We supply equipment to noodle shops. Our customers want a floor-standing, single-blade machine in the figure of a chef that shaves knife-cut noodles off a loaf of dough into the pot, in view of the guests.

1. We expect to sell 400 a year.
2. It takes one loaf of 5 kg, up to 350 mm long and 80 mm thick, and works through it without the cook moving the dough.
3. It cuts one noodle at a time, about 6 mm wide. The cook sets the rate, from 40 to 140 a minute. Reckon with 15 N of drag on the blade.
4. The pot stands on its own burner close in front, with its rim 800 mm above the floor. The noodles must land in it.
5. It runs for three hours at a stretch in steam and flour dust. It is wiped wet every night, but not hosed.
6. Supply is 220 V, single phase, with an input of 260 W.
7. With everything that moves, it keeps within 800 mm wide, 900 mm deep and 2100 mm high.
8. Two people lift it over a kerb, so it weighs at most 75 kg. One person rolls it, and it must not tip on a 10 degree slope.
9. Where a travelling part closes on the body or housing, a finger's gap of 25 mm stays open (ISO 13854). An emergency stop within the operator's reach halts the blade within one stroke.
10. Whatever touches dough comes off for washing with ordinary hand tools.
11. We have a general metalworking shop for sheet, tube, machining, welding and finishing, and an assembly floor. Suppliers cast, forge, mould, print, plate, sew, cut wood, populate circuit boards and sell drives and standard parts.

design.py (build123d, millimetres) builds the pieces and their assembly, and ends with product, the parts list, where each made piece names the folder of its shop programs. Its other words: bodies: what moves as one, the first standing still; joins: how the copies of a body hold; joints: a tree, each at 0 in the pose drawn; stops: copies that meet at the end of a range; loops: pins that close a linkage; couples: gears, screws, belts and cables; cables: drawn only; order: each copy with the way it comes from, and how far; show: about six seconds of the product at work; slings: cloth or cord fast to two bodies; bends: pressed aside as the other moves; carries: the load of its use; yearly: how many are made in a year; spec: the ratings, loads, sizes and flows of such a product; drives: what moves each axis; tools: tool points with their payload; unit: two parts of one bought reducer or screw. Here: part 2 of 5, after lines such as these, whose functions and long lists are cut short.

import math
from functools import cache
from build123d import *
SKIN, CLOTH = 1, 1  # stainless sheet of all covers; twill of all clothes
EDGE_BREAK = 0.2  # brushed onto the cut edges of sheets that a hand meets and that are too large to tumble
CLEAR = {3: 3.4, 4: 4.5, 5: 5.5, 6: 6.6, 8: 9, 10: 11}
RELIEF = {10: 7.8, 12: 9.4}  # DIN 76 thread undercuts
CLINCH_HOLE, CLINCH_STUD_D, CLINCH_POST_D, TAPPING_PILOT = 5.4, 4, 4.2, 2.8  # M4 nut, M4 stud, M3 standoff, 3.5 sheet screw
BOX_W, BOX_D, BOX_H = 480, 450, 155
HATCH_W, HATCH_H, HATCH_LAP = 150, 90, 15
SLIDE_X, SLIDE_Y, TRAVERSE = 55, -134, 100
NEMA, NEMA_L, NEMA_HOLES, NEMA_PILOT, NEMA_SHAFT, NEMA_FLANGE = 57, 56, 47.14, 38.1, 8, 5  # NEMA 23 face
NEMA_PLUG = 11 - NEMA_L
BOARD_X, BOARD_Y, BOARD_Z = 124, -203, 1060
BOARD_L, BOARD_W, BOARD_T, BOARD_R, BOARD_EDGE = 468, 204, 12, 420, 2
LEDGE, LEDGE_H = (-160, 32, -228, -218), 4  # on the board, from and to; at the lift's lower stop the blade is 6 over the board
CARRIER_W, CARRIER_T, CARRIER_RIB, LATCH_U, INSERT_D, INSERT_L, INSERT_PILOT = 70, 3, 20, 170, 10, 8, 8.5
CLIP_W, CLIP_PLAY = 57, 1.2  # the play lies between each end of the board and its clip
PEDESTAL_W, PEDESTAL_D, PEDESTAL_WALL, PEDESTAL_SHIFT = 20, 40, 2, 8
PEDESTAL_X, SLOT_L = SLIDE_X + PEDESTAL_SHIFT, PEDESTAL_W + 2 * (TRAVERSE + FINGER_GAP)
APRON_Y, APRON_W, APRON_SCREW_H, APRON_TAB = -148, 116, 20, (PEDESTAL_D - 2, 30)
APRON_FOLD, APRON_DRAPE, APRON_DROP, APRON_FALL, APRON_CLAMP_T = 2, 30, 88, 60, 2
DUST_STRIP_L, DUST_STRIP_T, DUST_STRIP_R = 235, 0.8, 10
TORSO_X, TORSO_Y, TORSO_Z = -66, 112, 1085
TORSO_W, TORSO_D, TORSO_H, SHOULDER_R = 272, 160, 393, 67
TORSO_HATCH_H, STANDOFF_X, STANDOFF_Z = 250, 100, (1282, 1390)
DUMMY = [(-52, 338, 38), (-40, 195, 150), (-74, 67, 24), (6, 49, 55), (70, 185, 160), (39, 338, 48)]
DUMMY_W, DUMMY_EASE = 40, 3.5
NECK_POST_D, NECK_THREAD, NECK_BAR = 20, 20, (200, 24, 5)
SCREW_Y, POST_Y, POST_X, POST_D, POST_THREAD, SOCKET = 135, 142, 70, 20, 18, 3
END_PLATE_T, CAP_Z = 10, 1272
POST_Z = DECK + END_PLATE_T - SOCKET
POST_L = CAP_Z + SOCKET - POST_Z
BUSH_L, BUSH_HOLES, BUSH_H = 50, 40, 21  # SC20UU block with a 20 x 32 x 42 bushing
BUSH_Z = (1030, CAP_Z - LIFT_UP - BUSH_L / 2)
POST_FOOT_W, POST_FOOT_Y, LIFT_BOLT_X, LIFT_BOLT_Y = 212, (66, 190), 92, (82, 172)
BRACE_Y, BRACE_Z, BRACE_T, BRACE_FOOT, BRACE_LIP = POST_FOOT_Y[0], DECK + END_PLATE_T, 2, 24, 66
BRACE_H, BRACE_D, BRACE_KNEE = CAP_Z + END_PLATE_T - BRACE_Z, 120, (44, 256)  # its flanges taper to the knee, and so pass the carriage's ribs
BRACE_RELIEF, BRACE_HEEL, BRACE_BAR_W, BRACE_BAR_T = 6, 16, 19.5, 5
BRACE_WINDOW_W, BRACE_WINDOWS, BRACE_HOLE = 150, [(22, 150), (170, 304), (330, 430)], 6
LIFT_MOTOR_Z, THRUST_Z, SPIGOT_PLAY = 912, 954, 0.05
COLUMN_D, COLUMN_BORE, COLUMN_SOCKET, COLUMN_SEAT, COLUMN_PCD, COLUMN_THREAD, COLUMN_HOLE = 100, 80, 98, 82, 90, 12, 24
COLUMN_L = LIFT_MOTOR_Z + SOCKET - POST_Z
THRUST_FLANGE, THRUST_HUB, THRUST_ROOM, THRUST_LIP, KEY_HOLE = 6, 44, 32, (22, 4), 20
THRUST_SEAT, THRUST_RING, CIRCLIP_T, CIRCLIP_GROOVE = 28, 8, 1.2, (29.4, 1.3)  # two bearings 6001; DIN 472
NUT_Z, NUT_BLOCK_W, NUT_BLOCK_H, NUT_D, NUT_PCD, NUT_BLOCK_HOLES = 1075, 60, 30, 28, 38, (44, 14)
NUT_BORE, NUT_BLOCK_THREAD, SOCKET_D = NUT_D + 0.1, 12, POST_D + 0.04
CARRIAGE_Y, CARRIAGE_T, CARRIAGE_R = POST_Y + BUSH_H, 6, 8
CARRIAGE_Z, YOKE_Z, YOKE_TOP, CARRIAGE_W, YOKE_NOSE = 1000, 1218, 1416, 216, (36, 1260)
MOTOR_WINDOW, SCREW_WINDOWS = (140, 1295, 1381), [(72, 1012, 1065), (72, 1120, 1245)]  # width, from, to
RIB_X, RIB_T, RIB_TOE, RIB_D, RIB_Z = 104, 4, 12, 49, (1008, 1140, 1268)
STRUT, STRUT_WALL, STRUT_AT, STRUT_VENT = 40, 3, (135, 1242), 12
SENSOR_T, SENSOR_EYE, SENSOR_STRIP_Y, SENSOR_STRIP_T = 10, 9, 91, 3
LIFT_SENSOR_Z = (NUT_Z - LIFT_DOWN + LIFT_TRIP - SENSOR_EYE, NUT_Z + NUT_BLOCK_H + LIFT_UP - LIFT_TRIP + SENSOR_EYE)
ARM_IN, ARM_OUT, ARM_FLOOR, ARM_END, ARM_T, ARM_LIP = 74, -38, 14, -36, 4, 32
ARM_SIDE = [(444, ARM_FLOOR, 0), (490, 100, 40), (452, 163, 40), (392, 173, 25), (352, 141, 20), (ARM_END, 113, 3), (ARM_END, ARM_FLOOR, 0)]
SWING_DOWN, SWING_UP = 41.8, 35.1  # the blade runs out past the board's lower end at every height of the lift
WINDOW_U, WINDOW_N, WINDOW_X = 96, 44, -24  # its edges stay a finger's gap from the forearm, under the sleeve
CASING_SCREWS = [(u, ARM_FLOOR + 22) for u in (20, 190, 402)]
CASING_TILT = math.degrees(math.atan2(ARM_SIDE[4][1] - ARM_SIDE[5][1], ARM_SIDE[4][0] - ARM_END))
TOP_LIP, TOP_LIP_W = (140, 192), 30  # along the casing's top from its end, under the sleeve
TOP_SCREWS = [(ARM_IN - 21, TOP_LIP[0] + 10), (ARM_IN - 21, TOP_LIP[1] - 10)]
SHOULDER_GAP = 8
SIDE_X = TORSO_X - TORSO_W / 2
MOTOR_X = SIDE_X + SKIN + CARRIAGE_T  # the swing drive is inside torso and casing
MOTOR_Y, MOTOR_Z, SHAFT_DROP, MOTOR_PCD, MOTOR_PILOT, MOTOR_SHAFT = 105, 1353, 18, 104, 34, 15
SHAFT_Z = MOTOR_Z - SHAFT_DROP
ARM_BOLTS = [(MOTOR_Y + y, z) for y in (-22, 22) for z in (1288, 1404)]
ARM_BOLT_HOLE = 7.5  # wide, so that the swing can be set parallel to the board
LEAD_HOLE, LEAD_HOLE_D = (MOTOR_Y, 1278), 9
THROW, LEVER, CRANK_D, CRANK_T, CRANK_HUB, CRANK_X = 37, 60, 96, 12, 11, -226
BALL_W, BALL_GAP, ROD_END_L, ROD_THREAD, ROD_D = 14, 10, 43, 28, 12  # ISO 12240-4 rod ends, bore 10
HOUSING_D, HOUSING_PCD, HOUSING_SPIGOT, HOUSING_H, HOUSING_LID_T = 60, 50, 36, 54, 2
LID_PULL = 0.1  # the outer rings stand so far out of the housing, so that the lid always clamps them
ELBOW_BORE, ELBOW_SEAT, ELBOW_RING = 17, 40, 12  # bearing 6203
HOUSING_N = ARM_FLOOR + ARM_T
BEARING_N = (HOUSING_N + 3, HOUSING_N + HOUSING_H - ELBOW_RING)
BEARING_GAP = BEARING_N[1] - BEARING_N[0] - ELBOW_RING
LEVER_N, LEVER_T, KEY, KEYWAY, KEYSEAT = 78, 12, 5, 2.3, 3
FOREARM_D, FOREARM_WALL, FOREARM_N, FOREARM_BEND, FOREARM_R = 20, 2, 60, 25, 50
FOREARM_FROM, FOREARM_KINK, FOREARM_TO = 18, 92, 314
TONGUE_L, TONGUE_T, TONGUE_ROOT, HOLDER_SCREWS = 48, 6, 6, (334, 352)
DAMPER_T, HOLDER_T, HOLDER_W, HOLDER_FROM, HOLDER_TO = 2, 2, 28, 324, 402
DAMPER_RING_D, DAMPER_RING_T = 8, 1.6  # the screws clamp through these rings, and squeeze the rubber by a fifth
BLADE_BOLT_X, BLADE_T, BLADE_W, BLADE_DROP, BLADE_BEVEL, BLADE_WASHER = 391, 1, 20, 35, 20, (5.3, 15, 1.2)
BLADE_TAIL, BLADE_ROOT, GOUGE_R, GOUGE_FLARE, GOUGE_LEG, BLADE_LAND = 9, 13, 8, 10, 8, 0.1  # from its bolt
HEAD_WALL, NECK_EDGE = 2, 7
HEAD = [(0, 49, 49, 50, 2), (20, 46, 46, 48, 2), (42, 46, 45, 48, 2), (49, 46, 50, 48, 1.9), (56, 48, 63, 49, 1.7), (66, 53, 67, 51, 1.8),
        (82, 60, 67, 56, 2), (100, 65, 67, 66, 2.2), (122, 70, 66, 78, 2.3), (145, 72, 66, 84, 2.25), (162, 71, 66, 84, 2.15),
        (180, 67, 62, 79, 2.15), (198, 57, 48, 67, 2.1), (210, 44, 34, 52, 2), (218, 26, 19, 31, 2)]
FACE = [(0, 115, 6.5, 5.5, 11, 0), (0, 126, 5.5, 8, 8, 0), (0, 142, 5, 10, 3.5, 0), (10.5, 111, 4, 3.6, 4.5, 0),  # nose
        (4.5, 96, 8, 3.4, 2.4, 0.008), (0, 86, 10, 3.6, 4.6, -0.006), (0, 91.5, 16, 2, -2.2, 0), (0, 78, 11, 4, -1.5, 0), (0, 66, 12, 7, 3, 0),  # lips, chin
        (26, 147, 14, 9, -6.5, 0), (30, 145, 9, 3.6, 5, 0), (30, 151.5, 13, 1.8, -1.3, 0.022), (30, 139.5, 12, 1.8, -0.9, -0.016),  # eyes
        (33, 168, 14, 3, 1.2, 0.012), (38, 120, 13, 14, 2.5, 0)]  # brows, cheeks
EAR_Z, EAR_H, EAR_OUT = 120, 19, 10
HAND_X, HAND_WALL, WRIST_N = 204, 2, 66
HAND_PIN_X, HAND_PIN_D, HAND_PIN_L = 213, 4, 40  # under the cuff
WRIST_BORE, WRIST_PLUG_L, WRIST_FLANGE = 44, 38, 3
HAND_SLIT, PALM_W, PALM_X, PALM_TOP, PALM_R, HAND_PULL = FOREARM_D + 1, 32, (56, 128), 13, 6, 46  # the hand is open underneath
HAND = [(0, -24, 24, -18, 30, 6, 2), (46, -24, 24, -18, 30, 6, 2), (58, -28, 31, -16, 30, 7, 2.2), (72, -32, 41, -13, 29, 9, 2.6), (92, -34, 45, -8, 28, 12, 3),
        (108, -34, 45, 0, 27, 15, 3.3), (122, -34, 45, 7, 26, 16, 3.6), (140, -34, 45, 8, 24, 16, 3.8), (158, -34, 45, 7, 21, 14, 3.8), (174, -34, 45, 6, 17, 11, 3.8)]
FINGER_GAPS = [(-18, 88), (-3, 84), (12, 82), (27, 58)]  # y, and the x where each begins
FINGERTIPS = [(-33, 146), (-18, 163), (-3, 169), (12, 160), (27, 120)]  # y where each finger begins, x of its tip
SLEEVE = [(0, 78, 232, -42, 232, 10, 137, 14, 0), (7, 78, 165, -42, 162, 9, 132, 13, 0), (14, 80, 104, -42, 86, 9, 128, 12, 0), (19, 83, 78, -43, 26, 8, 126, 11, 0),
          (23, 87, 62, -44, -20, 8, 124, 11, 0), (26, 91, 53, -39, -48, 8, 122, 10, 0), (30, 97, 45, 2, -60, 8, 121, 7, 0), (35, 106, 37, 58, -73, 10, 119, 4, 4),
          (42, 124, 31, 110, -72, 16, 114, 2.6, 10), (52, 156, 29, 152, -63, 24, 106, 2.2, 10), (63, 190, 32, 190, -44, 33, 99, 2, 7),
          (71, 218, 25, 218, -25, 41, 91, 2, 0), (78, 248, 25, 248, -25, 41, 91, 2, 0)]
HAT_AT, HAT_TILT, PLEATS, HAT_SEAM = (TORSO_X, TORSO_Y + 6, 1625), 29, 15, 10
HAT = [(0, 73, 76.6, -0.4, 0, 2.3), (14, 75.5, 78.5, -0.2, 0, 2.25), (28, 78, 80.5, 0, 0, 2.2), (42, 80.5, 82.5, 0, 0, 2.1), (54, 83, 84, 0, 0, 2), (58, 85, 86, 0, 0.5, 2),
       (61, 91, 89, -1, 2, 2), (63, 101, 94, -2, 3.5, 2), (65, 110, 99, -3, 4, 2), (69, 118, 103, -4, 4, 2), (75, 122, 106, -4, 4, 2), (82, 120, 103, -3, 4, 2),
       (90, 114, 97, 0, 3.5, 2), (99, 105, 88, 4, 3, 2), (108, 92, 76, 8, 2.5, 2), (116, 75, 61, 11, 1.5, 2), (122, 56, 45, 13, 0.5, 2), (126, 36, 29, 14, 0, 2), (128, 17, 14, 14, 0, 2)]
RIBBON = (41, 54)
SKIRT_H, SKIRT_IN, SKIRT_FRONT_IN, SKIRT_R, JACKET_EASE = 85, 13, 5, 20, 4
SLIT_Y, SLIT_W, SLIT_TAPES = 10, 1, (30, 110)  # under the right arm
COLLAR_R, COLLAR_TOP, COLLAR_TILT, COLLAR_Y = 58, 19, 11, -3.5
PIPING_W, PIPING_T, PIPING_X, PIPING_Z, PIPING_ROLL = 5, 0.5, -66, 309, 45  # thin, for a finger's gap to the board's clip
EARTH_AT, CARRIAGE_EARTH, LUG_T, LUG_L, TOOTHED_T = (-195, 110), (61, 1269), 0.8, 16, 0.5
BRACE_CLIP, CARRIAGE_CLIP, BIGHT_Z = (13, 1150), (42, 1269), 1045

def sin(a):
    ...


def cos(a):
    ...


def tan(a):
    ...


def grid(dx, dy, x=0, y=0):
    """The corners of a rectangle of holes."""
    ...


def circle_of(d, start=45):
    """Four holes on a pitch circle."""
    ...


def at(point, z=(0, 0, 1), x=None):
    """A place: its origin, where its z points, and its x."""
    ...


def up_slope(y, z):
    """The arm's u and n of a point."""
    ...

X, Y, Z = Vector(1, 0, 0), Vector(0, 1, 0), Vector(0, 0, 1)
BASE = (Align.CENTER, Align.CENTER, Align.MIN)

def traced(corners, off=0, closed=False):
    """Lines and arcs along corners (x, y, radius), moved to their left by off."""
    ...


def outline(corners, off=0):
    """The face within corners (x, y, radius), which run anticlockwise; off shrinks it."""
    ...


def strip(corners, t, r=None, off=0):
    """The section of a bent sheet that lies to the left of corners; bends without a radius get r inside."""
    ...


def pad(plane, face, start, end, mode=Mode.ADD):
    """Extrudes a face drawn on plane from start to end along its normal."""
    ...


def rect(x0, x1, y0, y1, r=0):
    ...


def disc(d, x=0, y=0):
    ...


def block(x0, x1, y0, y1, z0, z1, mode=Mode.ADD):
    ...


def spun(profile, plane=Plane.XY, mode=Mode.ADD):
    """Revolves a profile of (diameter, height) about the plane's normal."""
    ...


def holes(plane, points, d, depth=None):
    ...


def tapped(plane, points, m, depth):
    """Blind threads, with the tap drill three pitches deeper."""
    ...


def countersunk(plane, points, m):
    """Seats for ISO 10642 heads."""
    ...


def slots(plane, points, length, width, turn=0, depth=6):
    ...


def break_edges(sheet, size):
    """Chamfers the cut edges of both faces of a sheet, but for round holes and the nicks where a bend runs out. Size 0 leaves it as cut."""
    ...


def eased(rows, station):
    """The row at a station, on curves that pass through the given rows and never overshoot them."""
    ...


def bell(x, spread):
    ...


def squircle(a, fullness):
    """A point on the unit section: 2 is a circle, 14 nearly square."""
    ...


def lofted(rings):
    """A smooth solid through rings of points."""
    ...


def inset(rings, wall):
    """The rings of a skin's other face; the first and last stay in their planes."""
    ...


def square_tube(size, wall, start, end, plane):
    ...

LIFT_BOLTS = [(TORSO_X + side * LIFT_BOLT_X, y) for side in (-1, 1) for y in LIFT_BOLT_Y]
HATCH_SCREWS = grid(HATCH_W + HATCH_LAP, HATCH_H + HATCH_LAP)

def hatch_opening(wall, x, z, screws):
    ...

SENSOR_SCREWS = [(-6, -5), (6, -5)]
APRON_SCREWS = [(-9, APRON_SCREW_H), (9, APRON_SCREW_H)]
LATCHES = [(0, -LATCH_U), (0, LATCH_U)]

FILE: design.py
def make_carrier(edge=EDGE_BREAK):
    """A channel under the board, whose turned-up ends clip the board's ends."""
    w, half = CARRIER_W / 2, BOARD_L / 2
    with BuildPart() as carrier:
        pad(Plane.YZ, strip([(-half, BOARD_T), (-half, -CARRIER_T), (half, -CARRIER_T), (half, BOARD_T)], CARRIER_T), -CLIP_W / 2, CLIP_W / 2)
        pad(Plane.XZ, strip([(w, -CARRIER_RIB), (w, 0), (-w, 0), (-w, -CARRIER_RIB)], CARRIER_T), 24 - half, half - 24)
        holes(Plane.XY, LATCHES, CLEAR[6])
        break_edges(carrier, edge)
    return carrier.part


def make_board():
    half, clip = BOARD_L / 2, SLIDE_X - BOARD_X
    sag = BOARD_R - math.sqrt(BOARD_R ** 2 - half ** 2)
    with BuildPart() as board:
        with BuildSketch():
            with BuildLine():
                inner, outer = (ThreePointArc((x - sag, -half), (x, 0), (x - sag, half)) for x in (-BOARD_W / 2, BOARD_W / 2))
                Line(inner @ 0, outer @ 0)
                Line(inner @ 1, outer @ 1)
            make_face()
            with Locations((clip, -half - 5), (clip, half + 5)):  # notches for the clips
                RectangleRounded(CARRIER_W, 2 * (5 + CARRIER_T + CLIP_PLAY), 5, mode=Mode.SUBTRACT)
        extrude(amount=BOARD_T)
        chamfer(board.faces().sort_by(Axis.Z)[0].edges(), BOARD_EDGE)
        holes(Plane.XY, [(clip + x, y) for x, y in LATCHES], INSERT_PILOT, INSERT_L + 1)  # for the inserts
    return board.part


def make_board_ledge():
    """Glued across the board's lower end before painting, it stands in the way of a sliding loaf."""
    with BuildPart() as ledge:
        pad(Plane.XY, rect(*LEDGE, 3), 0, LEDGE_H)
    return ledge.part


def film(way, t, fold, *run):
    """A film that lies on the lid's slot and runs one way from the pedestal. A tab stands up against the pedestal, and two wings close round it."""
    side, middle, half, root = Plane((0, 0, 0), X * way, -Y * way), way * (SLIDE_Y - APRON_Y), PEDESTAL_D / 2, fold + 4
    pad(side, strip([(0.2 - PEDESTAL_W / 2, 0), *run], t), middle - APRON_W / 2, middle + APRON_W / 2)
    pad(side, rect(-PEDESTAL_W, root, 0, t), -half - 0.5, half + 0.5, Mode.SUBTRACT)
    pad(side, strip([(0, APRON_TAB[1]), (0, 0), (root, 0)], t, fold), -APRON_TAB[0] / 2, APRON_TAB[0] / 2)
    holes(Plane.YZ, APRON_SCREWS, CLEAR[4], 2)


def make_apron():
    """Limp coated cloth, cut flat, that covers the slot on the keypad's side. What passes the box's edge hangs by its weight; drawn back, it lies flat on the lid."""
    corner = BOX_W / 2 - 2 * SKIN - PEDESTAL_X - PEDESTAL_W / 2 + APRON_DRAPE * tan(APRON_FALL / 2)
    with BuildPart() as apron:
        film(1, CLOTH, APRON_FOLD, (corner, 0, APRON_DRAPE), (corner + APRON_DROP * cos(APRON_FALL), -APRON_DROP * sin(APRON_FALL)))
    return apron.part


def make_apron_clamp():  # holds the cloth to the pedestal, down to its fold
    with BuildPart() as clamp:
        pad(Plane.YZ, rect(-APRON_TAB[0] / 2, APRON_TAB[0] / 2, CLOTH + APRON_FOLD, APRON_TAB[1], 3), 0, APRON_CLAMP_T)
        holes(Plane.YZ, APRON_SCREWS, CLEAR[4])
    return clamp.part


def make_dust_strip():
    """It covers the slot on the elbow's side, through the whole traverse."""
    with BuildPart() as cover:
        film(-1, DUST_STRIP_T, DUST_STRIP_R, (DUST_STRIP_L, 0))
    return cover.part



POSTS = [(side * POST_X, POST_Y - SCREW_Y) for side in (-1, 1)]
CAP_SCREW_Y, CAP_W, STRIP_W = -12, 2 * (POST_X + 20), 40
STRIP_SCREWS, BRACE_SCREWS = ([(side * x, CAP_SCREW_Y) for side in (-1, 1) for x in xs] for xs in ((10,), (40, 80)))
NEMA_SCREWS = grid(NEMA_HOLES, NEMA_HOLES)
BUSH_SCREWS = [p for x, _ in POSTS for z in BUSH_Z for p in grid(BUSH_HOLES, BUSH_HOLES, x, z)]
NUT_BLOCK_SCREWS = grid(*NUT_BLOCK_HOLES, 0, NUT_Z + NUT_BLOCK_H / 2)
MOTOR_SCREWS = [(MOTOR_Y + y, MOTOR_Z + z) for y, z in circle_of(MOTOR_PCD)]
STANDOFFS = [(x, z) for x in (-STANDOFF_X, STANDOFF_X) for z in STANDOFF_Z]


COLUMN_SCREWS = circle_of(COLUMN_PCD, 0)


def post_foot_plate():
    pad(Plane.XY, rect(-POST_FOOT_W / 2, POST_FOOT_W / 2, *(y - SCREW_Y for y in POST_FOOT_Y), 4), 0, END_PLATE_T)
    holes(Plane.XY, [(0, 0)], 64)
    holes(Plane.XY, [(x - TORSO_X, y - SCREW_Y) for x, y in LIFT_BOLTS], CLEAR[8])


def make_post_foot():
    """Its three sockets, cut in one set-up, hold the screw parallel to the posts."""
    top, underside = Plane.XY.offset(END_PLATE_T), Plane((0, 0, 0), X, -Z)
    with BuildPart() as foot:
        post_foot_plate()
        holes(top, POSTS, SOCKET_D, SOCKET)
        holes(top, [(0, 0)], COLUMN_SOCKET, SOCKET)
        countersunk(underside, [(x, -y) for x, y in POSTS], 8)
        countersunk(underside, COLUMN_SCREWS, 4)
    return foot.part


def make_post_cap():
    with BuildPart() as cap:
        pad(Plane.XY, rect(-CAP_W / 2, CAP_W / 2, -23, 23, 6), 0, END_PLATE_T)
        holes(Plane.XY, POSTS, SOCKET_D, SOCKET)
        holes(Plane.XY, POSTS, CLEAR[8])
        holes(Plane.XY, STRIP_SCREWS + BRACE_SCREWS, 5)
    return cap.part


def make_post_brace():
    """A channel in front of the posts. The lift's bolts clamp its feet to the post foot, and its lip holds the post cap."""
    w, t, notch = POST_FOOT_W / 2, BRACE_T, STRIP_W / 2 + 3
    root = w - BRACE_RELIEF
    flange = outline([(0, 0), (BRACE_D, 0), (BRACE_D, BRACE_HEEL), BRACE_KNEE, (BRACE_KNEE[0], BRACE_H), (0, BRACE_H)])
    lip = [(root, BRACE_HEEL, 0), (CAP_W / 2, BRACE_KNEE[0], 0), (CAP_W / 2, BRACE_LIP, 3), (notch, BRACE_LIP, 3), (notch, SENSOR_STRIP_Y - BRACE_Y - 3, 3)]
    with BuildPart() as brace:
        pad(Plane.XY, strip([(-w, BRACE_D), (-w, 0), (w, 0), (w, BRACE_D)], t), BRACE_RELIEF, BRACE_H + t - BRACE_RELIEF)
        pad(Plane.YZ, flange, -w, w, Mode.INTERSECT)
        for side in (-1, 1):
            pad(Plane((0, 0, 0), X * side, -Y * side), strip([(w - BRACE_FOOT, 0), (w, 0), (w, BRACE_HEEL)], t), -side * BRACE_RELIEF, -side * BRACE_D)
        pad(Plane.YZ, strip([(BRACE_HEEL, BRACE_H + t), (0, BRACE_H + t), (0, BRACE_H - BRACE_HEEL)], t), -root, root)
        pad(Plane.XY, outline(lip + [(-x, y, r) for x, y, r in lip[::-1]]), BRACE_H, BRACE_H + t)
        for low, top in BRACE_WINDOWS:
            pad(Plane.XZ, rect(-BRACE_WINDOW_W / 2, BRACE_WINDOW_W / 2, low, top, 25), -t, 0, Mode.SUBTRACT)
        holes(Plane.XY, [(x - TORSO_X, y - BRACE_Y) for x, y in LIFT_BOLTS], CLEAR[8], 2 * t)
        holes(Plane.XY.offset(BRACE_H), [(x, y + SCREW_Y - BRACE_Y) for x, y in BRACE_SCREWS], BRACE_HOLE, 2 * t)
        holes(Plane.XZ, [(side * BRACE_CLIP[0], BRACE_CLIP[1] - BRACE_Z) for side in (-1, 1)], CLINCH_HOLE)
    return brace.part


def make_brace_bar():  # holds a foot of the brace flat, right up to its bend
    with BuildPart() as bar:
        pad(Plane.XY, rect(-BRACE_BAR_W / 2, BRACE_BAR_W / 2, BRACE_RELIEF, BRACE_D, 2), 0, BRACE_BAR_T)
        holes(Plane.XY, [(0, y - BRACE_Y) for y in LIFT_BOLT_Y], CLEAR[8])
    return bar.part


def tapped_post(d, length, thread):
    with BuildPart() as post:
        spun([(0, 0), (d - 1, 0), (d, 0.5), (d, length - 0.5), (d - 1, length), (0, length)])
        for end in (0, length):
            tapped(Plane.XY.offset(end), [(0, 0)], 8, thread)
    return post.part


def make_post():  # of ground h6 shafting
    return tapped_post(POST_D, POST_L, POST_THREAD)


def make_drive_column():
    """A tube round the lift's motor: its spigot stands in the post foot, and its seat centres the thrust housing."""
    spigot, top, step = COLUMN_SOCKET - SPIGOT_PLAY, COLUMN_L, SOCKET + 1
    with BuildPart() as column:
        spun([(COLUMN_BORE, 0), (spigot - 1, 0), (spigot, 0.5), (spigot, step), (COLUMN_D, step), (COLUMN_D, top),
              (COLUMN_SEAT + 1, top), (COLUMN_SEAT, top - 0.5), (COLUMN_SEAT, top - step), (COLUMN_BORE, top - step)])
        for end in (0, top):
            tapped(Plane.XY.offset(end), COLUMN_SCREWS, 4, COLUMN_THREAD)
        holes(Plane.XZ, [(0, LIFT_MOTOR_Z + NEMA_PLUG - POST_Z)], COLUMN_HOLE)  # for the motor's plug, and for air
    return column.part


def sleeve_profile(outside, bore, length, edge=0.3):
    return [(bore, 0), (outside - 2 * edge, 0), (outside, edge), (outside, length - edge), (outside - 2 * edge, length), (bore, length)]


def ring(outside, bore, length):
    with BuildPart() as piece:
        spun(sleeve_profile(outside, bore, length))
    return piece.part


THRUST_H = THRUST_Z - LIFT_MOTOR_Z + 2 * THRUST_RING + THRUST_LIP[1]


def make_thrust_housing():
    """Spigot, motor pilot and bearing seat lie on one axis. The bearings stand on a circlip."""
    spigot, pilot, flange, floor = COLUMN_SEAT - SPIGOT_PLAY, NEMA_PILOT + SPIGOT_PLAY, SOCKET + THRUST_FLANGE, THRUST_Z - LIFT_MOTOR_Z
    (groove, wide), (lip, thick) = CIRCLIP_GROOVE, THRUST_LIP
    outside = [(spigot - 1, 0), (spigot, 0.5), (spigot, SOCKET), (COLUMN_SOCKET, SOCKET), (COLUMN_SOCKET, flange), (THRUST_HUB, flange), (THRUST_HUB, THRUST_H - 1), (THRUST_HUB - 2, THRUST_H)]
    inside = [(lip, THRUST_H), (lip, THRUST_H - thick), (THRUST_SEAT, THRUST_H - thick), (THRUST_SEAT, floor), (groove, floor), (groove, floor - wide), (THRUST_SEAT, floor - wide),
              (THRUST_SEAT, floor - 4), (THRUST_ROOM, floor - 7), (THRUST_ROOM, 2.5), (pilot, 2.5), (pilot, 0.5), (pilot + 1, 0)]
    with BuildPart() as housing:
        spun(outside + inside)
        holes(Plane.XY, NEMA_SCREWS, 5)
        holes(Plane.XY, COLUMN_SCREWS, CLEAR[4])
        holes(Plane.XZ, [(0, flange + 1 + KEY_HOLE / 2)], KEY_HOLE)  # a key reaches the coupling's screws
    return housing.part


def make_nut_block():
    back = CARRIAGE_Y - SCREW_Y
    with BuildPart() as piece:
        Box(NUT_BLOCK_W, 2 * back, NUT_BLOCK_H, align=BASE)
        holes(Plane.XY, [(0, 0)], NUT_BORE)
        tapped(Plane.XY, circle_of(NUT_PCD, 0), 5, NUT_BLOCK_THREAD)
        tapped(Plane.XZ.offset(-back), grid(*NUT_BLOCK_HOLES, 0, NUT_BLOCK_H / 2), 6, NUT_BLOCK_THREAD)
    return piece.part


def make_switch_strip():
    y, top = SENSOR_STRIP_Y - SCREW_Y, CAP_Z + END_PLATE_T
    with BuildPart() as piece:
        section = [(y + SENSOR_STRIP_T, LIFT_SENSOR_Z[0] - 20 - top), (y + SENSOR_STRIP_T, 0), (0, 0)]
        pad(Plane.YZ, strip(section, SENSOR_STRIP_T), -STRIP_W / 2, STRIP_W / 2)
        holes(Plane.XY, STRIP_SCREWS, CLEAR[5], 2 * SENSOR_STRIP_T)
        holes(Plane.XZ, [(x, z - top + way * y) for z, way in zip(LIFT_SENSOR_Z, (1, -1)) for x, y in SENSOR_SCREWS], 3)
    return piece.part


def shoulder_holes(shift, bolt):
    """What passes through the shoulder: the gearmotor's pilot and shaft, the arm's bolts and the sensor's lead."""
    moved = lambda points: [shift(*p) for p in points]
    holes(Plane.YZ, moved([(MOTOR_Y, SHAFT_Z)]), MOTOR_PILOT + 0.3)
    holes(Plane.YZ, moved(ARM_BOLTS), bolt)
    holes(Plane.YZ, moved([LEAD_HOLE]), LEAD_HOLE_D)


def make_carriage():
    side, back, high = SIDE_X + SKIN - TORSO_X, CARRIAGE_T, YOKE_TOP - CARRIAGE_Z
    shift = lambda y, z: (y - CARRIAGE_Y, z - CARRIAGE_Z)
    with BuildPart() as carriage:
        pad(Plane.XY, strip([(STANDOFF_X + 14, back), (side, back), (side, YOKE_NOSE[0] - CARRIAGE_Y)], CARRIAGE_T, CARRIAGE_R), YOKE_Z - CARRIAGE_Z, high)
        pad(Plane.YZ, outline([shift(*YOKE_NOSE), shift(YOKE_NOSE[0], YOKE_Z), shift(MOTOR_Y, YOKE_Z)]), side, side + back, Mode.SUBTRACT)
        pad(Plane.XZ, rect(-CARRIAGE_W / 2, CARRIAGE_W / 2, 0, high, 5), -back, 0)
        for wide, low, top in (MOTOR_WINDOW, *SCREW_WINDOWS):
            pad(Plane.XZ, rect(-wide / 2, wide / 2, low - CARRIAGE_Z, top - CARRIAGE_Z, 12), -back, 0, Mode.SUBTRACT)
        holes(Plane.YZ, [shift(*STRUT_AT)], STRUT_VENT)
        holes(Plane.XZ, [(x, z - CARRIAGE_Z) for x, z in BUSH_SCREWS + NUT_BLOCK_SCREWS], CLEAR[6])
        holes(Plane.XZ, [(x, z - CARRIAGE_Z) for x, z in STANDOFFS], 6)
        holes(Plane.YZ, [shift(*CARRIAGE_EARTH), shift(*CARRIAGE_CLIP)], 4)
        shoulder_holes(shift, 6)
        countersunk(Plane((side, 0, 0), -Y, -X), [(-y, z) for y, z in (shift(*p) for p in MOTOR_SCREWS)], 6)
    return carriage.part


def make_carriage_rib():
    """One is stitch-welded along each edge of the carriage, which lies clamped flat, and makes a channel of it."""
    toe, knee, top = (z - CARRIAGE_Z for z in RIB_Z)
    with BuildPart() as rib:
        pad(Plane.YZ, outline([(0, toe), (0, top), (-RIB_D, top, 3), (-RIB_D, knee), (-RIB_TOE, toe, 3)]), -RIB_T / 2, RIB_T / 2)
        holes(Plane.YZ, [(STRUT_AT[0] - CARRIAGE_Y, STRUT_AT[1] - CARRIAGE_Z)], STRUT_VENT)
    return rib.part


def make_carriage_strut():  # boxes the shoulder's flange to the rib beside it
    with BuildPart() as strut:
        square_tube(STRUT, STRUT_WALL, 0, TORSO_X - RIB_X - RIB_T / 2 - MOTOR_X, Plane.YZ)
    return strut.part


# ---------------------------------------------------------------- Torso

def torso_section(front, back):
    return [(back, 0), (back, TORSO_H, SHOULDER_R), (-front, TORSO_H, SHOULDER_R), (-front, 0)]


TORSO_SECTION = torso_section(TORSO_D / 2, TORSO_D / 2)


def make_torso_wrap():
    with BuildPart() as wrap:
        pad(Plane.YZ, strip(TORSO_SECTION, SKIN), -TORSO_W / 2, TORSO_W / 2)
        holes(Plane.XY, [(0, 0)], CLEAR[8])
        rear = Plane.XZ.offset(-TORSO_D / 2)
        hatch_opening(rear, 0, TORSO_HATCH_H, HATCH_SCREWS)
        holes(rear, [(x, z - TORSO_Z) for x, z in STANDOFFS], CLEAR[6], 2)
    return wrap.part


def torso_side_face(off):
    return outline([(TORSO_D / 2, -off), *TORSO_SECTION[1:3], (-TORSO_D / 2, -off)], off)


def make_torso_left_side():
    with BuildPart() as side:
        pad(Plane.YZ, torso_side_face(SKIN), 0, SKIN)
        holes(Plane.YZ, [(15, 200)], 12)  # vents the dummy arm
    return side.part


def make_torso_right_side():
    d, high = TORSO_D / 2 - SKIN - 0.1, TORSO_H - SHOULDER_R - 8
    with BuildPart() as side:
        pad(Plane.YZ, torso_side_face(SKIN + 0.1), 0, SKIN)
        for way in (-1, 1):
            block(0, SKIN, way * (d - 4), way * TORSO_D, 0, high + 3, Mode.SUBTRACT)
        pad(Plane.XY, strip([(14, d), (0, d), (0, -d), (14, -d)], SKIN), 0, high)  # lips that nest in the wrap
        shoulder_holes(lambda y, z: (y - TORSO_Y, z - TORSO_Z), CLEAR[6])
    return side.part


def make_dummy_rim():
    a, b = (Vector(c[:2]) for c in DUMMY[3:5])
    seam, gap = (a + b) / 2, (b - a).normalized() * 0.1
    with BuildPart() as rim:
        pad(Plane.YZ, strip([tuple(seam + gap)[:2], *DUMMY[4:], *DUMMY[:4], tuple(seam - gap)[:2]], SKIN, off=DUMMY_EASE), 0, DUMMY_W)
    return rim.part


def make_dummy_cheek():
    with BuildPart() as cheek:
        pad(Plane.YZ, outline(DUMMY, DUMMY_EASE + SKIN), 0, SKIN)
    return cheek.part


NECK_POST_L = CLOTH + HEAD[-1][0] - HEAD_WALL


def make_neck_bar():  # stiffens the shoulders under the head
    with BuildPart() as bar:
        with BuildSketch():
            RectangleRounded(*NECK_BAR[:2], 3)
            Circle(CLEAR[8] / 2, mode=Mode.SUBTRACT)
        extrude(amount=NECK_BAR[2])
    return bar.part


def make_neck_post():  # runs up through the head, which is screwed to its top
    return tapped_post(NECK_POST_D, NECK_POST_L, NECK_THREAD)


# ---------------------------------------------------------------- Arm

SPACER_BOX = (MOTOR_Y - 33, MOTOR_Y + 33, LEAD_HOLE[1] - 10, ARM_BOLTS[1][1] + 10)
SHAFT_U, SHAFT_N = up_slope(MOTOR_Y, SHAFT_Z)
COUNTER_U = SHAFT_U - THROW - SENSOR_EYE
CASING_TOP = Plane((0, *ARM_SIDE[5][:2]), X, (0, -sin(CASING_TILT), cos(CASING_TILT)))


def make_shoulder_spacer():
    y0, y1, z0, z1 = SPACER_BOX
    with BuildPart() as spacer:
        pad(Plane.YZ, rect(y0 - MOTOR_Y, y1 - MOTOR_Y, z0 - SHAFT_Z, z1 - SHAFT_Z, 10), 0, SHOULDER_GAP)
        shoulder_holes(lambda y, z: (y - MOTOR_Y, z - SHAFT_Z), CLEAR[6])
    return spacer.part


def make_arm_frame(edge=EDGE_BREAK):
    """A channel whose tall wall is the arm's inner side. The casing, screwed to both lips, closes it against twisting."""
    lip, rear = ARM_OUT + SKIN, ARM_SIDE[0][0] - 2 * SKIN
    with BuildPart() as frame:
        pad(Plane.YZ, outline(ARM_SIDE, SKIN), ARM_IN - ARM_T, ARM_IN)
        block(0, ARM_IN, 2 * ARM_END, WINDOW_U, WINDOW_N, 200, Mode.SUBTRACT)
        block(0, ARM_IN, 2 * ARM_END, 2 * rear, 0, ARM_FLOOR + 3 * ARM_T, Mode.SUBTRACT)
        section = [(lip, ARM_FLOOR + ARM_LIP), (lip, ARM_FLOOR), (ARM_IN, ARM_FLOOR), (ARM_IN, ARM_FLOOR + 4 * ARM_T)]
        pad(Plane.XZ, strip(section, ARM_T), -rear, -ARM_END - SKIN)
        pad(CASING_TOP, rect(0, ARM_IN, 0, TOP_LIP[1] + ARM_T), -SKIN - 3 * ARM_T, 0, Mode.SUBTRACT)
        top_lip = strip([(ARM_IN, -SKIN - 4 * ARM_T), (ARM_IN, -SKIN), (ARM_IN - TOP_LIP_W, -SKIN)], ARM_T)
        pad(Plane(CASING_TOP.origin, X, -CASING_TOP.y_dir), top_lip, -TOP_LIP[1], -TOP_LIP[0])
        holes(CASING_TOP, TOP_SCREWS, 4, 2 * ARM_T)
        holes(Plane.XY.offset(ARM_FLOOR), [(0, 0)], HOUSING_SPIGOT + 0.2, 2 * ARM_T)
        holes(Plane.XY.offset(ARM_FLOOR), circle_of(HOUSING_PCD), CLEAR[5], 2 * ARM_T)
        holes(Plane.YZ.offset(lip), CASING_SCREWS, 4, 2 * ARM_T)
        holes(Plane.YZ.offset(ARM_IN), [(COUNTER_U + y, SHAFT_N + x) for x, y in SENSOR_SCREWS], 3, 2 * ARM_T)
        wall = Plane.YZ.offset(ARM_IN)
        holes(wall, [(SHAFT_U, SHAFT_N)], MOTOR_PILOT + 0.3, 2 * ARM_T)
        holes(wall, [up_slope(*p) for p in ARM_BOLTS], ARM_BOLT_HOLE, 2 * ARM_T)
        holes(wall, [up_slope(*LEAD_HOLE)], LEAD_HOLE_D, 2 * ARM_T)
        break_edges(frame, edge)
    return frame.part


def make_arm_wrap(edge=EDGE_BREAK):
    with BuildPart() as wrap:
        pad(Plane.YZ, strip(ARM_SIDE, SKIN), ARM_OUT, ARM_IN)
        window = [(WINDOW_X, 2 * ARM_END), (ARM_IN, 2 * ARM_END), (ARM_IN, WINDOW_U), (WINDOW_X, WINDOW_U - (ARM_IN - WINDOW_X) * tan(SWING_UP), 10)]
        pad(Plane.XY, outline(window), 0, 200, Mode.SUBTRACT)  # the forearm swings in it
        holes(CASING_TOP, TOP_SCREWS, CLEAR[4], 2)
        break_edges(wrap, edge)
    return wrap.part


def make_arm_cheek(edge=EDGE_BREAK):
    with BuildPart() as cheek:
        pad(Plane.YZ, outline(ARM_SIDE, SKIN), 0, SKIN)
        holes(Plane.YZ, CASING_SCREWS, CLEAR[4])
        break_edges(cheek, edge)
    return cheek.part


def keyway(bore, start, end, width=KEY):
    block(0, bore / 2 + KEYWAY, -width / 2, width / 2, start, end, Mode.SUBTRACT)  # DIN 6885, 5 x 5


CRANK_HUB_D, FLAG_W, BALL_BORE, TOMMY_HOLE = 32, 30, 10.2, 4

def make_crank():
    with BuildPart() as crank:
        spun([(MOTOR_SHAFT + 1, -CRANK_HUB), (CRANK_HUB_D, -CRANK_HUB), (CRANK_HUB_D, 0), (CRANK_D, 0), (CRANK_D, CRANK_T), (MOTOR_SHAFT, CRANK_T), (MOTOR_SHAFT, 0.5 - CRANK_HUB)])
        keyway(MOTOR_SHAFT, -CRANK_HUB, CRANK_T)
        holes(Plane.XY, [(THROW, 0)], 10)
        slots(Plane.XY, [(0, THROW + FLAG_W / 2)], 2 * FLAG_W, FLAG_W, 90, CRANK_T)  # the stroke counter lets go over this notch, once a turn
        holes(Plane.YZ.offset(CRANK_HUB_D / 2), [(0, -CRANK_HUB / 2)], 6, CRANK_HUB_D / 2 - 4)
    return crank.part


def make_ball_spacer():
    return ring(14, BALL_BORE, BALL_GAP)


# The rod's length sets where the swing lies; the crank stands where the forearm is square to the arm.
BALL_X, BALL_N = CRANK_X - CRANK_T - BALL_GAP - BALL_W / 2, LEVER_N - BALL_GAP - BALL_W / 2
ROD_L = 408


def make_rod():  # right- and left-handed
    half = ROD_L / 2 - ROD_END_L + 16
    with BuildPart() as rod:
        end = [(0, half), (8, half), (10, half - 1), (10, half - ROD_THREAD), (RELIEF[10], half - ROD_THREAD), (RELIEF[10], half - ROD_THREAD - 3), (ROD_D, half - ROD_THREAD - 3)]
        spun([(d, -z) for d, z in end] + end[::-1])
        holes(Plane.YZ, [(0, 0)], TOMMY_HOLE)  # a pin through it turns the rod to length
    return rod.part


def make_elbow_housing():
    spigot, floor, top = 0.5 - ARM_T, BEARING_N[0] - HOUSING_N, HOUSING_H - LID_PULL
    with BuildPart() as housing:
        spun([(30, spigot), (HOUSING_SPIGOT - 1, spigot), (HOUSING_SPIGOT, spigot + 0.5), (HOUSING_SPIGOT, 0), (HOUSING_D - 2, 0), (HOUSING_D, 1), (HOUSING_D, top),
              (ELBOW_SEAT + 1, top), (ELBOW_SEAT, top - 0.5), (ELBOW_SEAT, floor), (30, floor)])
        for end in (0, top):
            tapped(Plane.XY.offset(end), circle_of(HOUSING_PCD), 5, 12)
    return housing.part


def make_elbow_lid():
    with BuildPart() as lid:
        with BuildSketch():
            Circle(HOUSING_D / 2 + 1)
            Circle(15, mode=Mode.SUBTRACT)
            with Locations(*circle_of(HOUSING_PCD)):
                Circle(CLEAR[5] / 2, mode=Mode.SUBTRACT)
        extrude(amount=HOUSING_LID_T)
    return lid.part


SHAFT_SEAT = LEVER_N + LEVER_T - 0.5 - BEARING_N[0]
SHAFT_KEY_L, CENTRE_HOLE, RING_BORE, OUTER_RING_BORE = 12, 3, ELBOW_BORE + 0.2, 34
BEARING_FIT, LEVER_FIT = ELBOW_BORE + 0.01, ELBOW_BORE - 0.03  # k6 and f7


def make_elbow_shaft():
    top, step = SHAFT_SEAT + 19, BEARING_GAP + 2 * ELBOW_RING
    with BuildPart() as shaft:
        spun([(0, -3), (23, -3), (23, 0), (BEARING_FIT, 0), (BEARING_FIT, step), (LEVER_FIT, step + 1), (LEVER_FIT, SHAFT_SEAT - 0.5),
              (LEVER_FIT - 1, SHAFT_SEAT), (RELIEF[12], SHAFT_SEAT), (RELIEF[12], SHAFT_SEAT + 3),
              (12, SHAFT_SEAT + 3), (12, top - 1.2), (9.6, top), (2 * CENTRE_HOLE * tan(30), top), (0, top - CENTRE_HOLE)])
        slots(Plane.YZ.offset(ELBOW_BORE / 2), [(0, SHAFT_SEAT - SHAFT_KEY_L / 2 + 3)], SHAFT_KEY_L + 6, KEY, 90, KEYSEAT)
    return shaft.part


def make_inner_spacer():
    return ring(23, RING_BORE, BEARING_GAP)


def make_outer_spacer():
    return ring(ELBOW_SEAT - 0.2, OUTER_RING_BORE, BEARING_GAP)


LEVER_RING_L, LEVER_LEAD_IN = LEVER_N - BEARING_N[1] - ELBOW_RING, ELBOW_BORE + 1.5


def make_lever_ring():
    with BuildPart() as piece:
        spun(sleeve_profile(24, RING_BORE, LEVER_RING_L))
        keyway(ELBOW_BORE, 0, LEVER_RING_L, KEY + 1)  # passes over the key
    return piece.part


def make_lever():
    with BuildPart() as lever:
        with BuildSketch():
            with Locations((LEVER / 2 - 1, 0)):
                SlotOverall(LEVER + 34, 34)
        extrude(amount=LEVER_T)
        spun([(0, 0), (LEVER_LEAD_IN, 0), (ELBOW_BORE, (LEVER_LEAD_IN - ELBOW_BORE) / 2), (ELBOW_BORE, LEVER_T), (0, LEVER_T)], mode=Mode.SUBTRACT)
        keyway(ELBOW_BORE, 0, LEVER_T)
        holes(Plane.XY, [(LEVER, 0)], 10)
    return lever.part


FOREARM_HIGH = LEVER_N + LEVER_T + FOREARM_D / 2
FOREARM_PATH = [(FOREARM_FROM, FOREARM_HIGH), (FOREARM_KINK, FOREARM_HIGH, FOREARM_R),
                (FOREARM_KINK + (FOREARM_HIGH - FOREARM_N) / tan(FOREARM_BEND), FOREARM_N, FOREARM_R), (FOREARM_TO, FOREARM_N)]


def make_forearm():  # under sleeve and hand
    with BuildPart() as tube:
        with BuildSketch(Plane((FOREARM_FROM, 0, FOREARM_HIGH), Y, X)) as section:
            Circle(FOREARM_D / 2)
            Circle(FOREARM_D / 2 - FOREARM_WALL, mode=Mode.SUBTRACT)
        sweep(section.sketch, Plane.XZ * Wire(traced(FOREARM_PATH)))
        holes(Plane.XY, [(HAND_PIN_X, 0)], HAND_PIN_D)
    return tube.part


WRIST_D = WRIST_BORE + 2 * HAND_WALL
WRIST_PLUG_BORE, WRIST_PLUG_MOUTH = FOREARM_D + 0.2, FOREARM_D + 2  # slides by hand along the unmachined tube
WRIST_PLUG = [(0, -WRIST_FLANGE), (WRIST_D - 2, -WRIST_FLANGE), (WRIST_D, 1 - WRIST_FLANGE), (WRIST_D, 0), (WRIST_BORE, 0), (WRIST_BORE, WRIST_PLUG_L - 1), (WRIST_BORE - 2, WRIST_PLUG_L), (0, WRIST_PLUG_L)]


def make_wrist_plug():
    """It is pinned on the forearm, fills the hand's open wrist and bears the band. With the band open, the hand pulls off it for washing."""
    with BuildPart() as plug:
        spun(WRIST_PLUG, Plane.YZ)
        with Locations(at((-WRIST_FLANGE, 0, FOREARM_N - WRIST_N), -X)):
            CounterSinkHole(WRIST_PLUG_BORE / 2, WRIST_PLUG_MOUTH / 2, counter_sink_angle=90)
        holes(Plane.XY, [(HAND_PIN_X - HAND_X, 0)], HAND_PIN_D)
    return plug.part


PLUG_D, PLUG_L, TONGUE_D = FOREARM_D - 2 * FOREARM_WALL - 0.3, 20, FOREARM_D - 1
TONGUE = [(0, -PLUG_L), (PLUG_D - 1, -PLUG_L), (PLUG_D, 0.5 - PLUG_L), (PLUG_D, 0), (TONGUE_D, 0), (TONGUE_D, TONGUE_L - 0.5), (TONGUE_D - 1, TONGUE_L), (0, TONGUE_L)]


def make_tongue():  # under the fingers
    with BuildPart() as tongue:
        spun(TONGUE, Plane.YZ)
        for side in (-1, 1):
            block(TONGUE_ROOT, TONGUE_L, -TONGUE_D, TONGUE_D, side * TONGUE_T / 2, side * TONGUE_D, Mode.SUBTRACT)
        holes(Plane.XY, [(x - FOREARM_TO, 0) for x in HOLDER_SCREWS], 5)
    return tongue.part


def make_damper():
    with BuildPart() as damper:
        pad(Plane.XY, rect(0, FOREARM_TO + TONGUE_L - HOLDER_FROM, -9, 9, 2), 0, DAMPER_T)
        holes(Plane.XY, [(x - HOLDER_FROM, 0) for x in HOLDER_SCREWS], DAMPER_RING_D)
    return damper.part


def make_blade_holder():
    w, length, cheeks = HOLDER_W / 2, HOLDER_TO - HOLDER_FROM, FOREARM_TO + TONGUE_L + 4 - HOLDER_FROM
    with BuildPart() as holder:
        block(0, length, 2 * HOLDER_T - w, w - 2 * HOLDER_T, -HOLDER_T, 0)
        pad(Plane.YZ, strip([(-w, 9), (-w, -HOLDER_T), (w, -HOLDER_T), (w, 9)], HOLDER_T), cheeks, length)
        slots(Plane.XY, [(x - HOLDER_FROM, 0) for x in HOLDER_SCREWS], 10, CLEAR[5])  # set the blade's reach
        holes(Plane.XY, [(BLADE_BOLT_X - HOLDER_FROM, 0)], CLEAR[5])
    return holder.part


GOUGE_AT = (BLADE_ROOT + GOUGE_R, GOUGE_R - BLADE_DROP)
GOUGE_TIP = GOUGE_R / tan(GOUGE_FLARE / 2)  # from the round's start to where the two legs would meet
BLADE = [(-BLADE_TAIL, 0), (BLADE_ROOT, 0), (BLADE_ROOT, GOUGE_AT[1] - GOUGE_TIP, GOUGE_R),
         (BLADE_ROOT + (GOUGE_TIP + GOUGE_LEG) * sin(GOUGE_FLARE), GOUGE_AT[1] - GOUGE_TIP + (GOUGE_TIP + GOUGE_LEG) * cos(GOUGE_FLARE))]
BEVEL = [(GOUGE_R - BLADE_LAND, -BLADE_W / 2), (GOUGE_R - BLADE_T, (BLADE_T - BLADE_LAND) / tan(BLADE_BEVEL) - BLADE_W / 2)]  # radius, u


def blade_strip():
    pad(Plane.XZ, strip(BLADE, BLADE_T, 2), -BLADE_W / 2, BLADE_W / 2)
    holes(Plane.XY, [(0, 0)], CLEAR[5], 2)


def make_blade():
    """A gouge whose leading edge is bevelled inside, all round. Pitched, it lifts one noodle off the dough on the downward stroke, and comes back in its own groove."""
    (r0, u0), (r1, u1) = BEVEL
    with BuildPart() as blade:
        blade_strip()
        spun([(0, u0), (2 * r0, u0), (2 * r1, u1), (0, u1)], Plane((GOUGE_AT[0], 0, GOUGE_AT[1]), Z, Y), Mode.SUBTRACT)
    return blade.part


# ---------------------------------------------------------------- The figure

def head_ring(z):
    half, front, back, full = eased(HEAD, z)
    ear, points = EAR_OUT * math.exp(-((z - EAR_Z) / EAR_H) ** 4), []
    for k in range(0, 360, 4):
        a = k + 24 * sin(k)  # closer together on the face
        x, y = -half * sin(a), back * cos(a)
        if y < 0:
            relief = sum(rise * bell(x - c, across) * bell(z - height + arch * (x - c) ** 2, up)
                         for side, height, across, up, rise, arch in FACE for c in {side, -side})
            y = -front * (1 - abs(sin(a)) ** full) ** (1 / full) - relief * min(1, -3 * cos(a))
        points.append(Vector(x + math.copysign(ear, x) * bell(y, 9), y, z))
    return points


def head_rings():
    base = [[p - Vector(p.X, p.Y).normalized() * NECK_EDGE * (1 - sin(a)) for p in head_ring(NECK_EDGE * (1 - cos(a)))] for a in range(10, 91, 20)]
    base = [[p - Z * base[0][0].Z for p in ring] for ring in base]
    return base + [head_ring(z) for z in (*range(11, 44, 4), *range(47, 80, 3), *range(80, HEAD[-1][0] + 1, 2))]


@cache
def head_form():
    return lofted(head_rings())


def make_head():
    rings, beyond = head_rings(), lambda ring, before: [2 * p - q for p, q in zip(ring, before)]
    room = inset([beyond(*rings[:2]), *rings, beyond(*rings[:-3:-1])], HEAD_WALL)[1:-1]
    for k, z in ((0, HEAD_WALL), (-1, HEAD[-1][0] - HEAD_WALL)):
        room[k] = [Vector(p.X, p.Y, z) for p in room[k]]
    with BuildPart() as head:
        add(head_form())
        add(lofted(room), mode=Mode.SUBTRACT)
        holes(Plane.XY, [(0, 0)], NECK_POST_D + 0.5, 2 * HEAD_WALL)
        holes(Plane.XY.offset(HEAD[-1][0]), [(0, 0)], CLEAR[8], 2 * HEAD_WALL)  # under the hat
    return head.part


def hand_ring(x):
    y0, y1, under, over, mid, full = eased(HAND, x)
    points = []
    for a in range(90, 450, 3):
        across, up = squircle(a, full)
        y = (y0 + y1) / 2 + across * (y1 - y0) / 2
        gaps = sum(bell(y - gap, 2.7) * eased([(start, 0), (start + 28, 1)], min(max(x, start), start + 28))[0] for gap, start in FINGER_GAPS)
        points.append(Vector(x, y, mid + up * (over - mid if up > 0 else mid - under) * (1 - gaps * (0.5 if up > 0 else 0.25))))
    return points


def hand_form(wall=0):
    """The hand, or with wall the room inside it."""
    rings = [hand_ring(wall + (HAND[-1][0] - wall) * k / 29) for k in range(30)]
    edges, plan = [y for y, _ in FINGERTIPS] + [44], [(-9, -45), (FINGERTIPS[0][1] - 30, -45)]
    for k, (y, tip) in enumerate(FINGERTIPS):  # seen from above: round tips, a notch between each two
        root = min(tip, FINGERTIPS[k - 1][1] if k else tip) - 12
        plan += [(root, y, 0.3), (tip, y + 1.5, 5.5), (tip, edges[k + 1] - 1.5, 5.5)]
    with BuildPart() as form:
        add(lofted(inset(rings, wall) if wall else rings))
        pad(Plane.XY, outline([*plan, (FINGERTIPS[-1][1] - 14, edges[-1]), (90, 56), (-9, 56)], wall), -40, 40, Mode.INTERSECT)
    return form.part


PALM_EDGE = [(-2 * PALM_R, HAND_SLIT / 2, 0), (PALM_X[0], HAND_SLIT / 2, PALM_R), (PALM_X[0] + 2 * PALM_R, PALM_W / 2, PALM_R), (PALM_X[1], PALM_W / 2, PALM_R)]
PALM = [(x, -y, r) for x, y, r in PALM_EDGE] + PALM_EDGE[::-1]


def make_hand():
    """Slit from the wrist to the palm: pulled off the plug, it lifts clear of forearm, holder and blade, which stay set."""
    outside, room = hand_form(), hand_form(HAND_WALL)
    with BuildPart() as hand:
        add(outside)
        add(room, mode=Mode.SUBTRACT)
        pad(Plane.XY, outline(PALM), -WRIST_BORE, PALM_TOP, Mode.SUBTRACT)
        holes(Plane.YZ, [(0, WRIST_N - FOREARM_N)], WRIST_BORE, 2 * HAND_WALL)  # the open wrist
    return hand.part


def sleeve_ring(station):
    x0, u0, x1, u1, under, over, full, fold = eased(SLEEVE, station)
    inner, outer, points = Vector(x0, u0), Vector(x1, u1), []
    for a in range(0, 360, 4):
        across, up = squircle(a, full)
        gather = fold * (3 - across) / 4 * sin(45 * station + 60 * across)
        crease = 4 * up ** 4 * (1 - across ** 4) * (1 + sin(420 * across + 9 * station)) / 2 * min(station / 5, 1, max(0, 36 - station) / 8)
        side = (outer - inner).normalized() * (across * ((outer - inner).length / 2 + gather))
        points.append((inner + outer) / 2 + side + Z * (up * ((over - WRIST_N if up > 0 else WRIST_N - under) + gather + crease)))
    return points


def sleeve_rings():
    return [sleeve_ring(k / 2) for k in range(2 * SLEEVE[-1][0] + 1)]


def sleeve_arch(ring, top):
    """Half a ring, from seam to seam."""
    half = ring[:len(ring) // 2 + 1] if top else ring[len(ring) // 2:] + ring[:1]
    return [Vector(p.X, p.Y, 0) if k in (0, len(half) - 1) else p for k, p in enumerate(half)]


def sleeve_half(top):
    """Each half is shaped by itself, and sewn to the other along the widest line."""
    rings = sleeve_rings()
    outside, inside = (Face.make_surface_from_array_of_points([sleeve_arch(ring, top) for ring in side], 0.05, min_deg=3) for side in (rings, inset(rings, -CLOTH)))
    hems = [Face.make_surface_from_curves(a, b) for a, b in zip(outside.edges(), inside.edges())]
    with BuildPart() as half:
        add(Solid(Shell([outside, inside, *hems])))
    return half.part


def make_sleeve_top():
    return sleeve_half(True)


def make_sleeve_underside():
    return sleeve_half(False)


def hat_ring(row, off=0):
    z, w, d, y, deep, full = row
    points = []
    for a in range(0, 360, 3):
        across, along = squircle(a, full if a > 180 else 2)
        out = off + deep * cos(PLEATS * a + 90 * sin(2 * a))
        points.append(Vector((w + out) * across, y + (d + out) * along, z))
    return points


def hat_rings(crown):
    """Rings at even steps along the cloth, below or above the seam at the hat's widest line."""
    rows = HAT[HAT_SEAM:] if crown else HAT[:HAT_SEAM + 1]
    rows = [(sum(math.dist(a[:2], b[:2]) for a, b in zip(rows, rows[1:k + 1])), *row) for k, row in enumerate(rows)]
    return [hat_ring(eased(rows, rows[-1][0] * k / 30)) for k in range(31)]


def hat_room(crown):
    rings = hat_rings(crown)
    room = inset(rings, CLOTH)
    room[0] = [p - Z * 0.5 for p in room[0]]
    room[-1] = [p - Z * CLOTH for p in rings[-1]] if crown else [p + Z * 0.5 for p in room[-1]]
    return lofted(room)


def hat_panel(crown):
    with BuildPart() as panel:
        add(lofted(hat_rings(crown)))
        add(hat_room(crown), mode=Mode.SUBTRACT)
    return panel.part


def make_hat_band():
    return hat_panel(False)


def make_hat_crown():
    return hat_panel(True)


def ribbon_form(off, past=0):
    return lofted([hat_ring((z, *eased(HAT, z)), off) for z in (RIBBON[0] - past, RIBBON[1] + past)])


def make_hat_ribbon():
    with BuildPart() as ribbon:
        add(ribbon_form(CLOTH))
        add(ribbon_form(0, 0.1), mode=Mode.SUBTRACT)
    return ribbon.part


JACKET_BACK, SKIRT_Z = TORSO_D / 2 + JACKET_EASE, -4
JACKET = [(JACKET_BACK - SKIRT_IN, -SKIRT_H), (JACKET_BACK, SKIRT_Z, SKIRT_R), *torso_section(TORSO_D / 2, JACKET_BACK)[1:3],
          (-TORSO_D / 2, SKIRT_Z, SKIRT_R), (SKIRT_FRONT_IN - TORSO_D / 2, -SKIRT_H)]
JACKET_SIDE = [(TORSO_W / 2 - SKIRT_IN, -SKIRT_H), (TORSO_W / 2, SKIRT_Z, SKIRT_R), (TORSO_W / 2, TORSO_H + 10)]


def make_jacket():
    """One length of twill from the front hem over the shoulders to the back hem."""
    front_view = [*JACKET_SIDE, *((-x, *rest) for x, *rest in JACKET_SIDE[::-1])]
    with BuildPart() as jacket:
        pad(Plane.YZ, strip(JACKET, CLOTH, off=-CLOTH), -TORSO_W, TORSO_W)
        pad(Plane.XZ, outline(front_view, -CLOTH), -TORSO_D, TORSO_D, Mode.INTERSECT)
        holes(Plane.XY, [(0, 0)], NECK_POST_D + 1)
        w, h = HATCH_W / 2 + HATCH_LAP + 3, HATCH_H / 2 + HATCH_LAP + 3  # hatch and fan stay free
        pad(Plane.XZ, rect(-w, w, TORSO_HATCH_H - h, TORSO_HATCH_H + h, 9), -TORSO_D, 0, Mode.SUBTRACT)
    return jacket.part


def jacket_side(way):
    pad(Plane((0, 0, 0), X * way, -Y * way), strip(JACKET_SIDE, CLOTH, off=-CLOTH), -TORSO_D, TORSO_D)
    pad(Plane.YZ, outline([(JACKET[0][0], -SKIRT_H - 1), *JACKET[1:-1], (JACKET[-1][0], -SKIRT_H - 1)]), -TORSO_W, TORSO_W, Mode.INTERSECT)


def make_jacket_left_side():
    with BuildPart() as side:
        jacket_side(1)
        pad(Plane.YZ, outline(DUMMY, DUMMY_EASE - 0.5), 0, TORSO_W, Mode.SUBTRACT)
    return side.part


def make_jacket_right_side():
    """Slit from the armhole to the hem, so that the jacket goes on and off past the arm."""
    y0, y1, z0, z1 = SPACER_BOX
    with BuildPart() as side:
        jacket_side(-1)
        pad(Plane.YZ, rect(y0 - TORSO_Y - 1, y1 - TORSO_Y + 1, z0 - TORSO_Z - 1, z1 - TORSO_Z + 1, 11), -TORSO_W, 0, Mode.SUBTRACT)
        block(-TORSO_W, 0, SLIT_Y - SLIT_W / 2, SLIT_Y + SLIT_W / 2, -2 * SKIRT_H, z0 - TORSO_Z, Mode.SUBTRACT)
    return side.part


def dummy_form(off, start=0):
    with BuildPart() as form:
        pad(Plane.YZ, outline(DUMMY, off), start, DUMMY_W + 2.5 - off)
        fillet(form.faces().sort_by(Axis.X)[-1].edges(), 7 - off)
    return form.part


def make_dummy_sleeve():
    outside, room = dummy_form(0), dummy_form(CLOTH, -1)
    with BuildPart() as sleeve:
        add(outside)
        add(room, mode=Mode.SUBTRACT)
    return sleeve.part


COLLAR_PLACE = Location((0, COLLAR_Y, TORSO_H), (COLLAR_TILT, 0, 0))


def make_collar():
    """A band that stands on the shoulders, open at the front."""
    seam = Vector(sin(0.5), -cos(0.5)) * COLLAR_R
    wall = Face.extrude(Edge.make_three_point_arc(seam + Z * COLLAR_TOP, (0, COLLAR_R, COLLAR_TOP), (-seam.X, seam.Y, COLLAR_TOP)), Z * -70)
    shoulders = Solid.extrude(COLLAR_PLACE.inverse() * (Plane.YZ.offset(-TORSO_W) * outline(JACKET, -CLOTH)), X * 2 * TORSO_W)
    wall = (wall - shoulders).face()
    with BuildPart() as collar:
        thicken(wall if wall.normal_at().dot(wall.position_at(0.5, 0.5)) > 0 else -wall, CLOTH)
    return collar.part


def make_piping():
    """The tape along the edge of the jacket's front flap."""
    w, corner = PIPING_W / 2, Vector(-TORSO_D / 2, TORSO_H - SHOULDER_R + SHOULDER_R * tan(PIPING_ROLL / 2))
    end = corner + Vector(sin(PIPING_ROLL), cos(PIPING_ROLL)) * (SHOULDER_R * tan(PIPING_ROLL / 2) + 0.5)
    section = strip([(end.X, end.Y), (corner.X, corner.Y, SHOULDER_R), *JACKET[-2:]], PIPING_T, off=-CLOTH - PIPING_T)
    course = strip([(PIPING_X + w, -SKIRT_H - 5), (PIPING_X + w, PIPING_Z - w, 8), (w, PIPING_Z - w, 8), (w, TORSO_H)], PIPING_W)
    with BuildPart() as piping:
        pad(Plane.YZ, section, -TORSO_W, TORSO_W)
        pad(Plane.XZ, course, 0, TORSO_D, Mode.INTERSECT)
    return piping.part


# ---------------------------------------------------------------- Standard parts

CAP_HEAD = {3: (5.5, 2.5), 4: (7, 3), 5: (8.5, 4), 6: (10, 5), 8: (13, 6), 10: (16, 8)}
BUTTON_HEAD = {3: (5.7, 1.65, 2), 4: (7.6, 2.2, 2.5), 5: (9.5, 2.75, 3), 6: (10.5, 3.3, 4), 8: (14, 4.4, 5)}
NUT = {4: (7, 3.2), 5: (8, 4.7), 8: (13, 6.8), 10: (16, 8.4), 12: (18, 10.8)}


def hexagon(flats, start, end, mode=Mode.ADD):
    pad(Plane.XY, outline([(flats / 2 / cos(30) * cos(a), flats / 2 / cos(30) * sin(a)) for a in range(0, 360, 60)]), start, end, mode)


def screw(m, length, head, key):
    with BuildPart() as piece:
        spun([(0, -length), (m - 1, -length), (m, 0.5 - length), *head, (0, head[-1][1])])
        hexagon(key, head[-1][1] - 0.5 * m, head[-1][1], Mode.SUBTRACT)
    return piece.part


@cache
def cap_screw(m, length):
    d, key = CAP_HEAD[m]
    return screw(m, length, [(m, 0), (d, 0), (d, 0.9 * m), (0.9 * d, m)], key)


@cache
def button_screw(m, length):
    d, high, key = BUTTON_HEAD[m]
    return screw(m, length, [(m, 0), (d, 0), (d, 0.15 * high), (0.9 * d, 0.4 * high), (0.4 * d, high)], 0.85 * key)


@cache
def countersunk_screw(m, length):
    return screw(m, length, [(m, -0.62 * m), (2.24 * m, 0)], BUTTON_HEAD[m][2])


def sheet_screw():
    return screw(3.5, 9.5, [(3.5, 0), (6.6, 0), (6.6, 1.7), (4.5, 2.9)], 2)


def set_screw(m, length):
    return screw(m, length, [(m, 0)], m / 2)


@cache
def nut(m, high=None, flats=None, insert=0):
    flats, high = flats or NUT[m][0], high or NUT[m][1]
    with BuildPart() as piece:
        hexagon(flats, 0, high)
        if insert:
            pad(Plane.XY, disc(0.94 * flats), high, high + insert)
        Hole(m / 2)
    return piece.part


@cache
def washer(bore, outside, t):
    with BuildPart() as piece:
        spun([(bore, 0), (outside, 0), (outside, t), (bore, t)])
    return piece.part
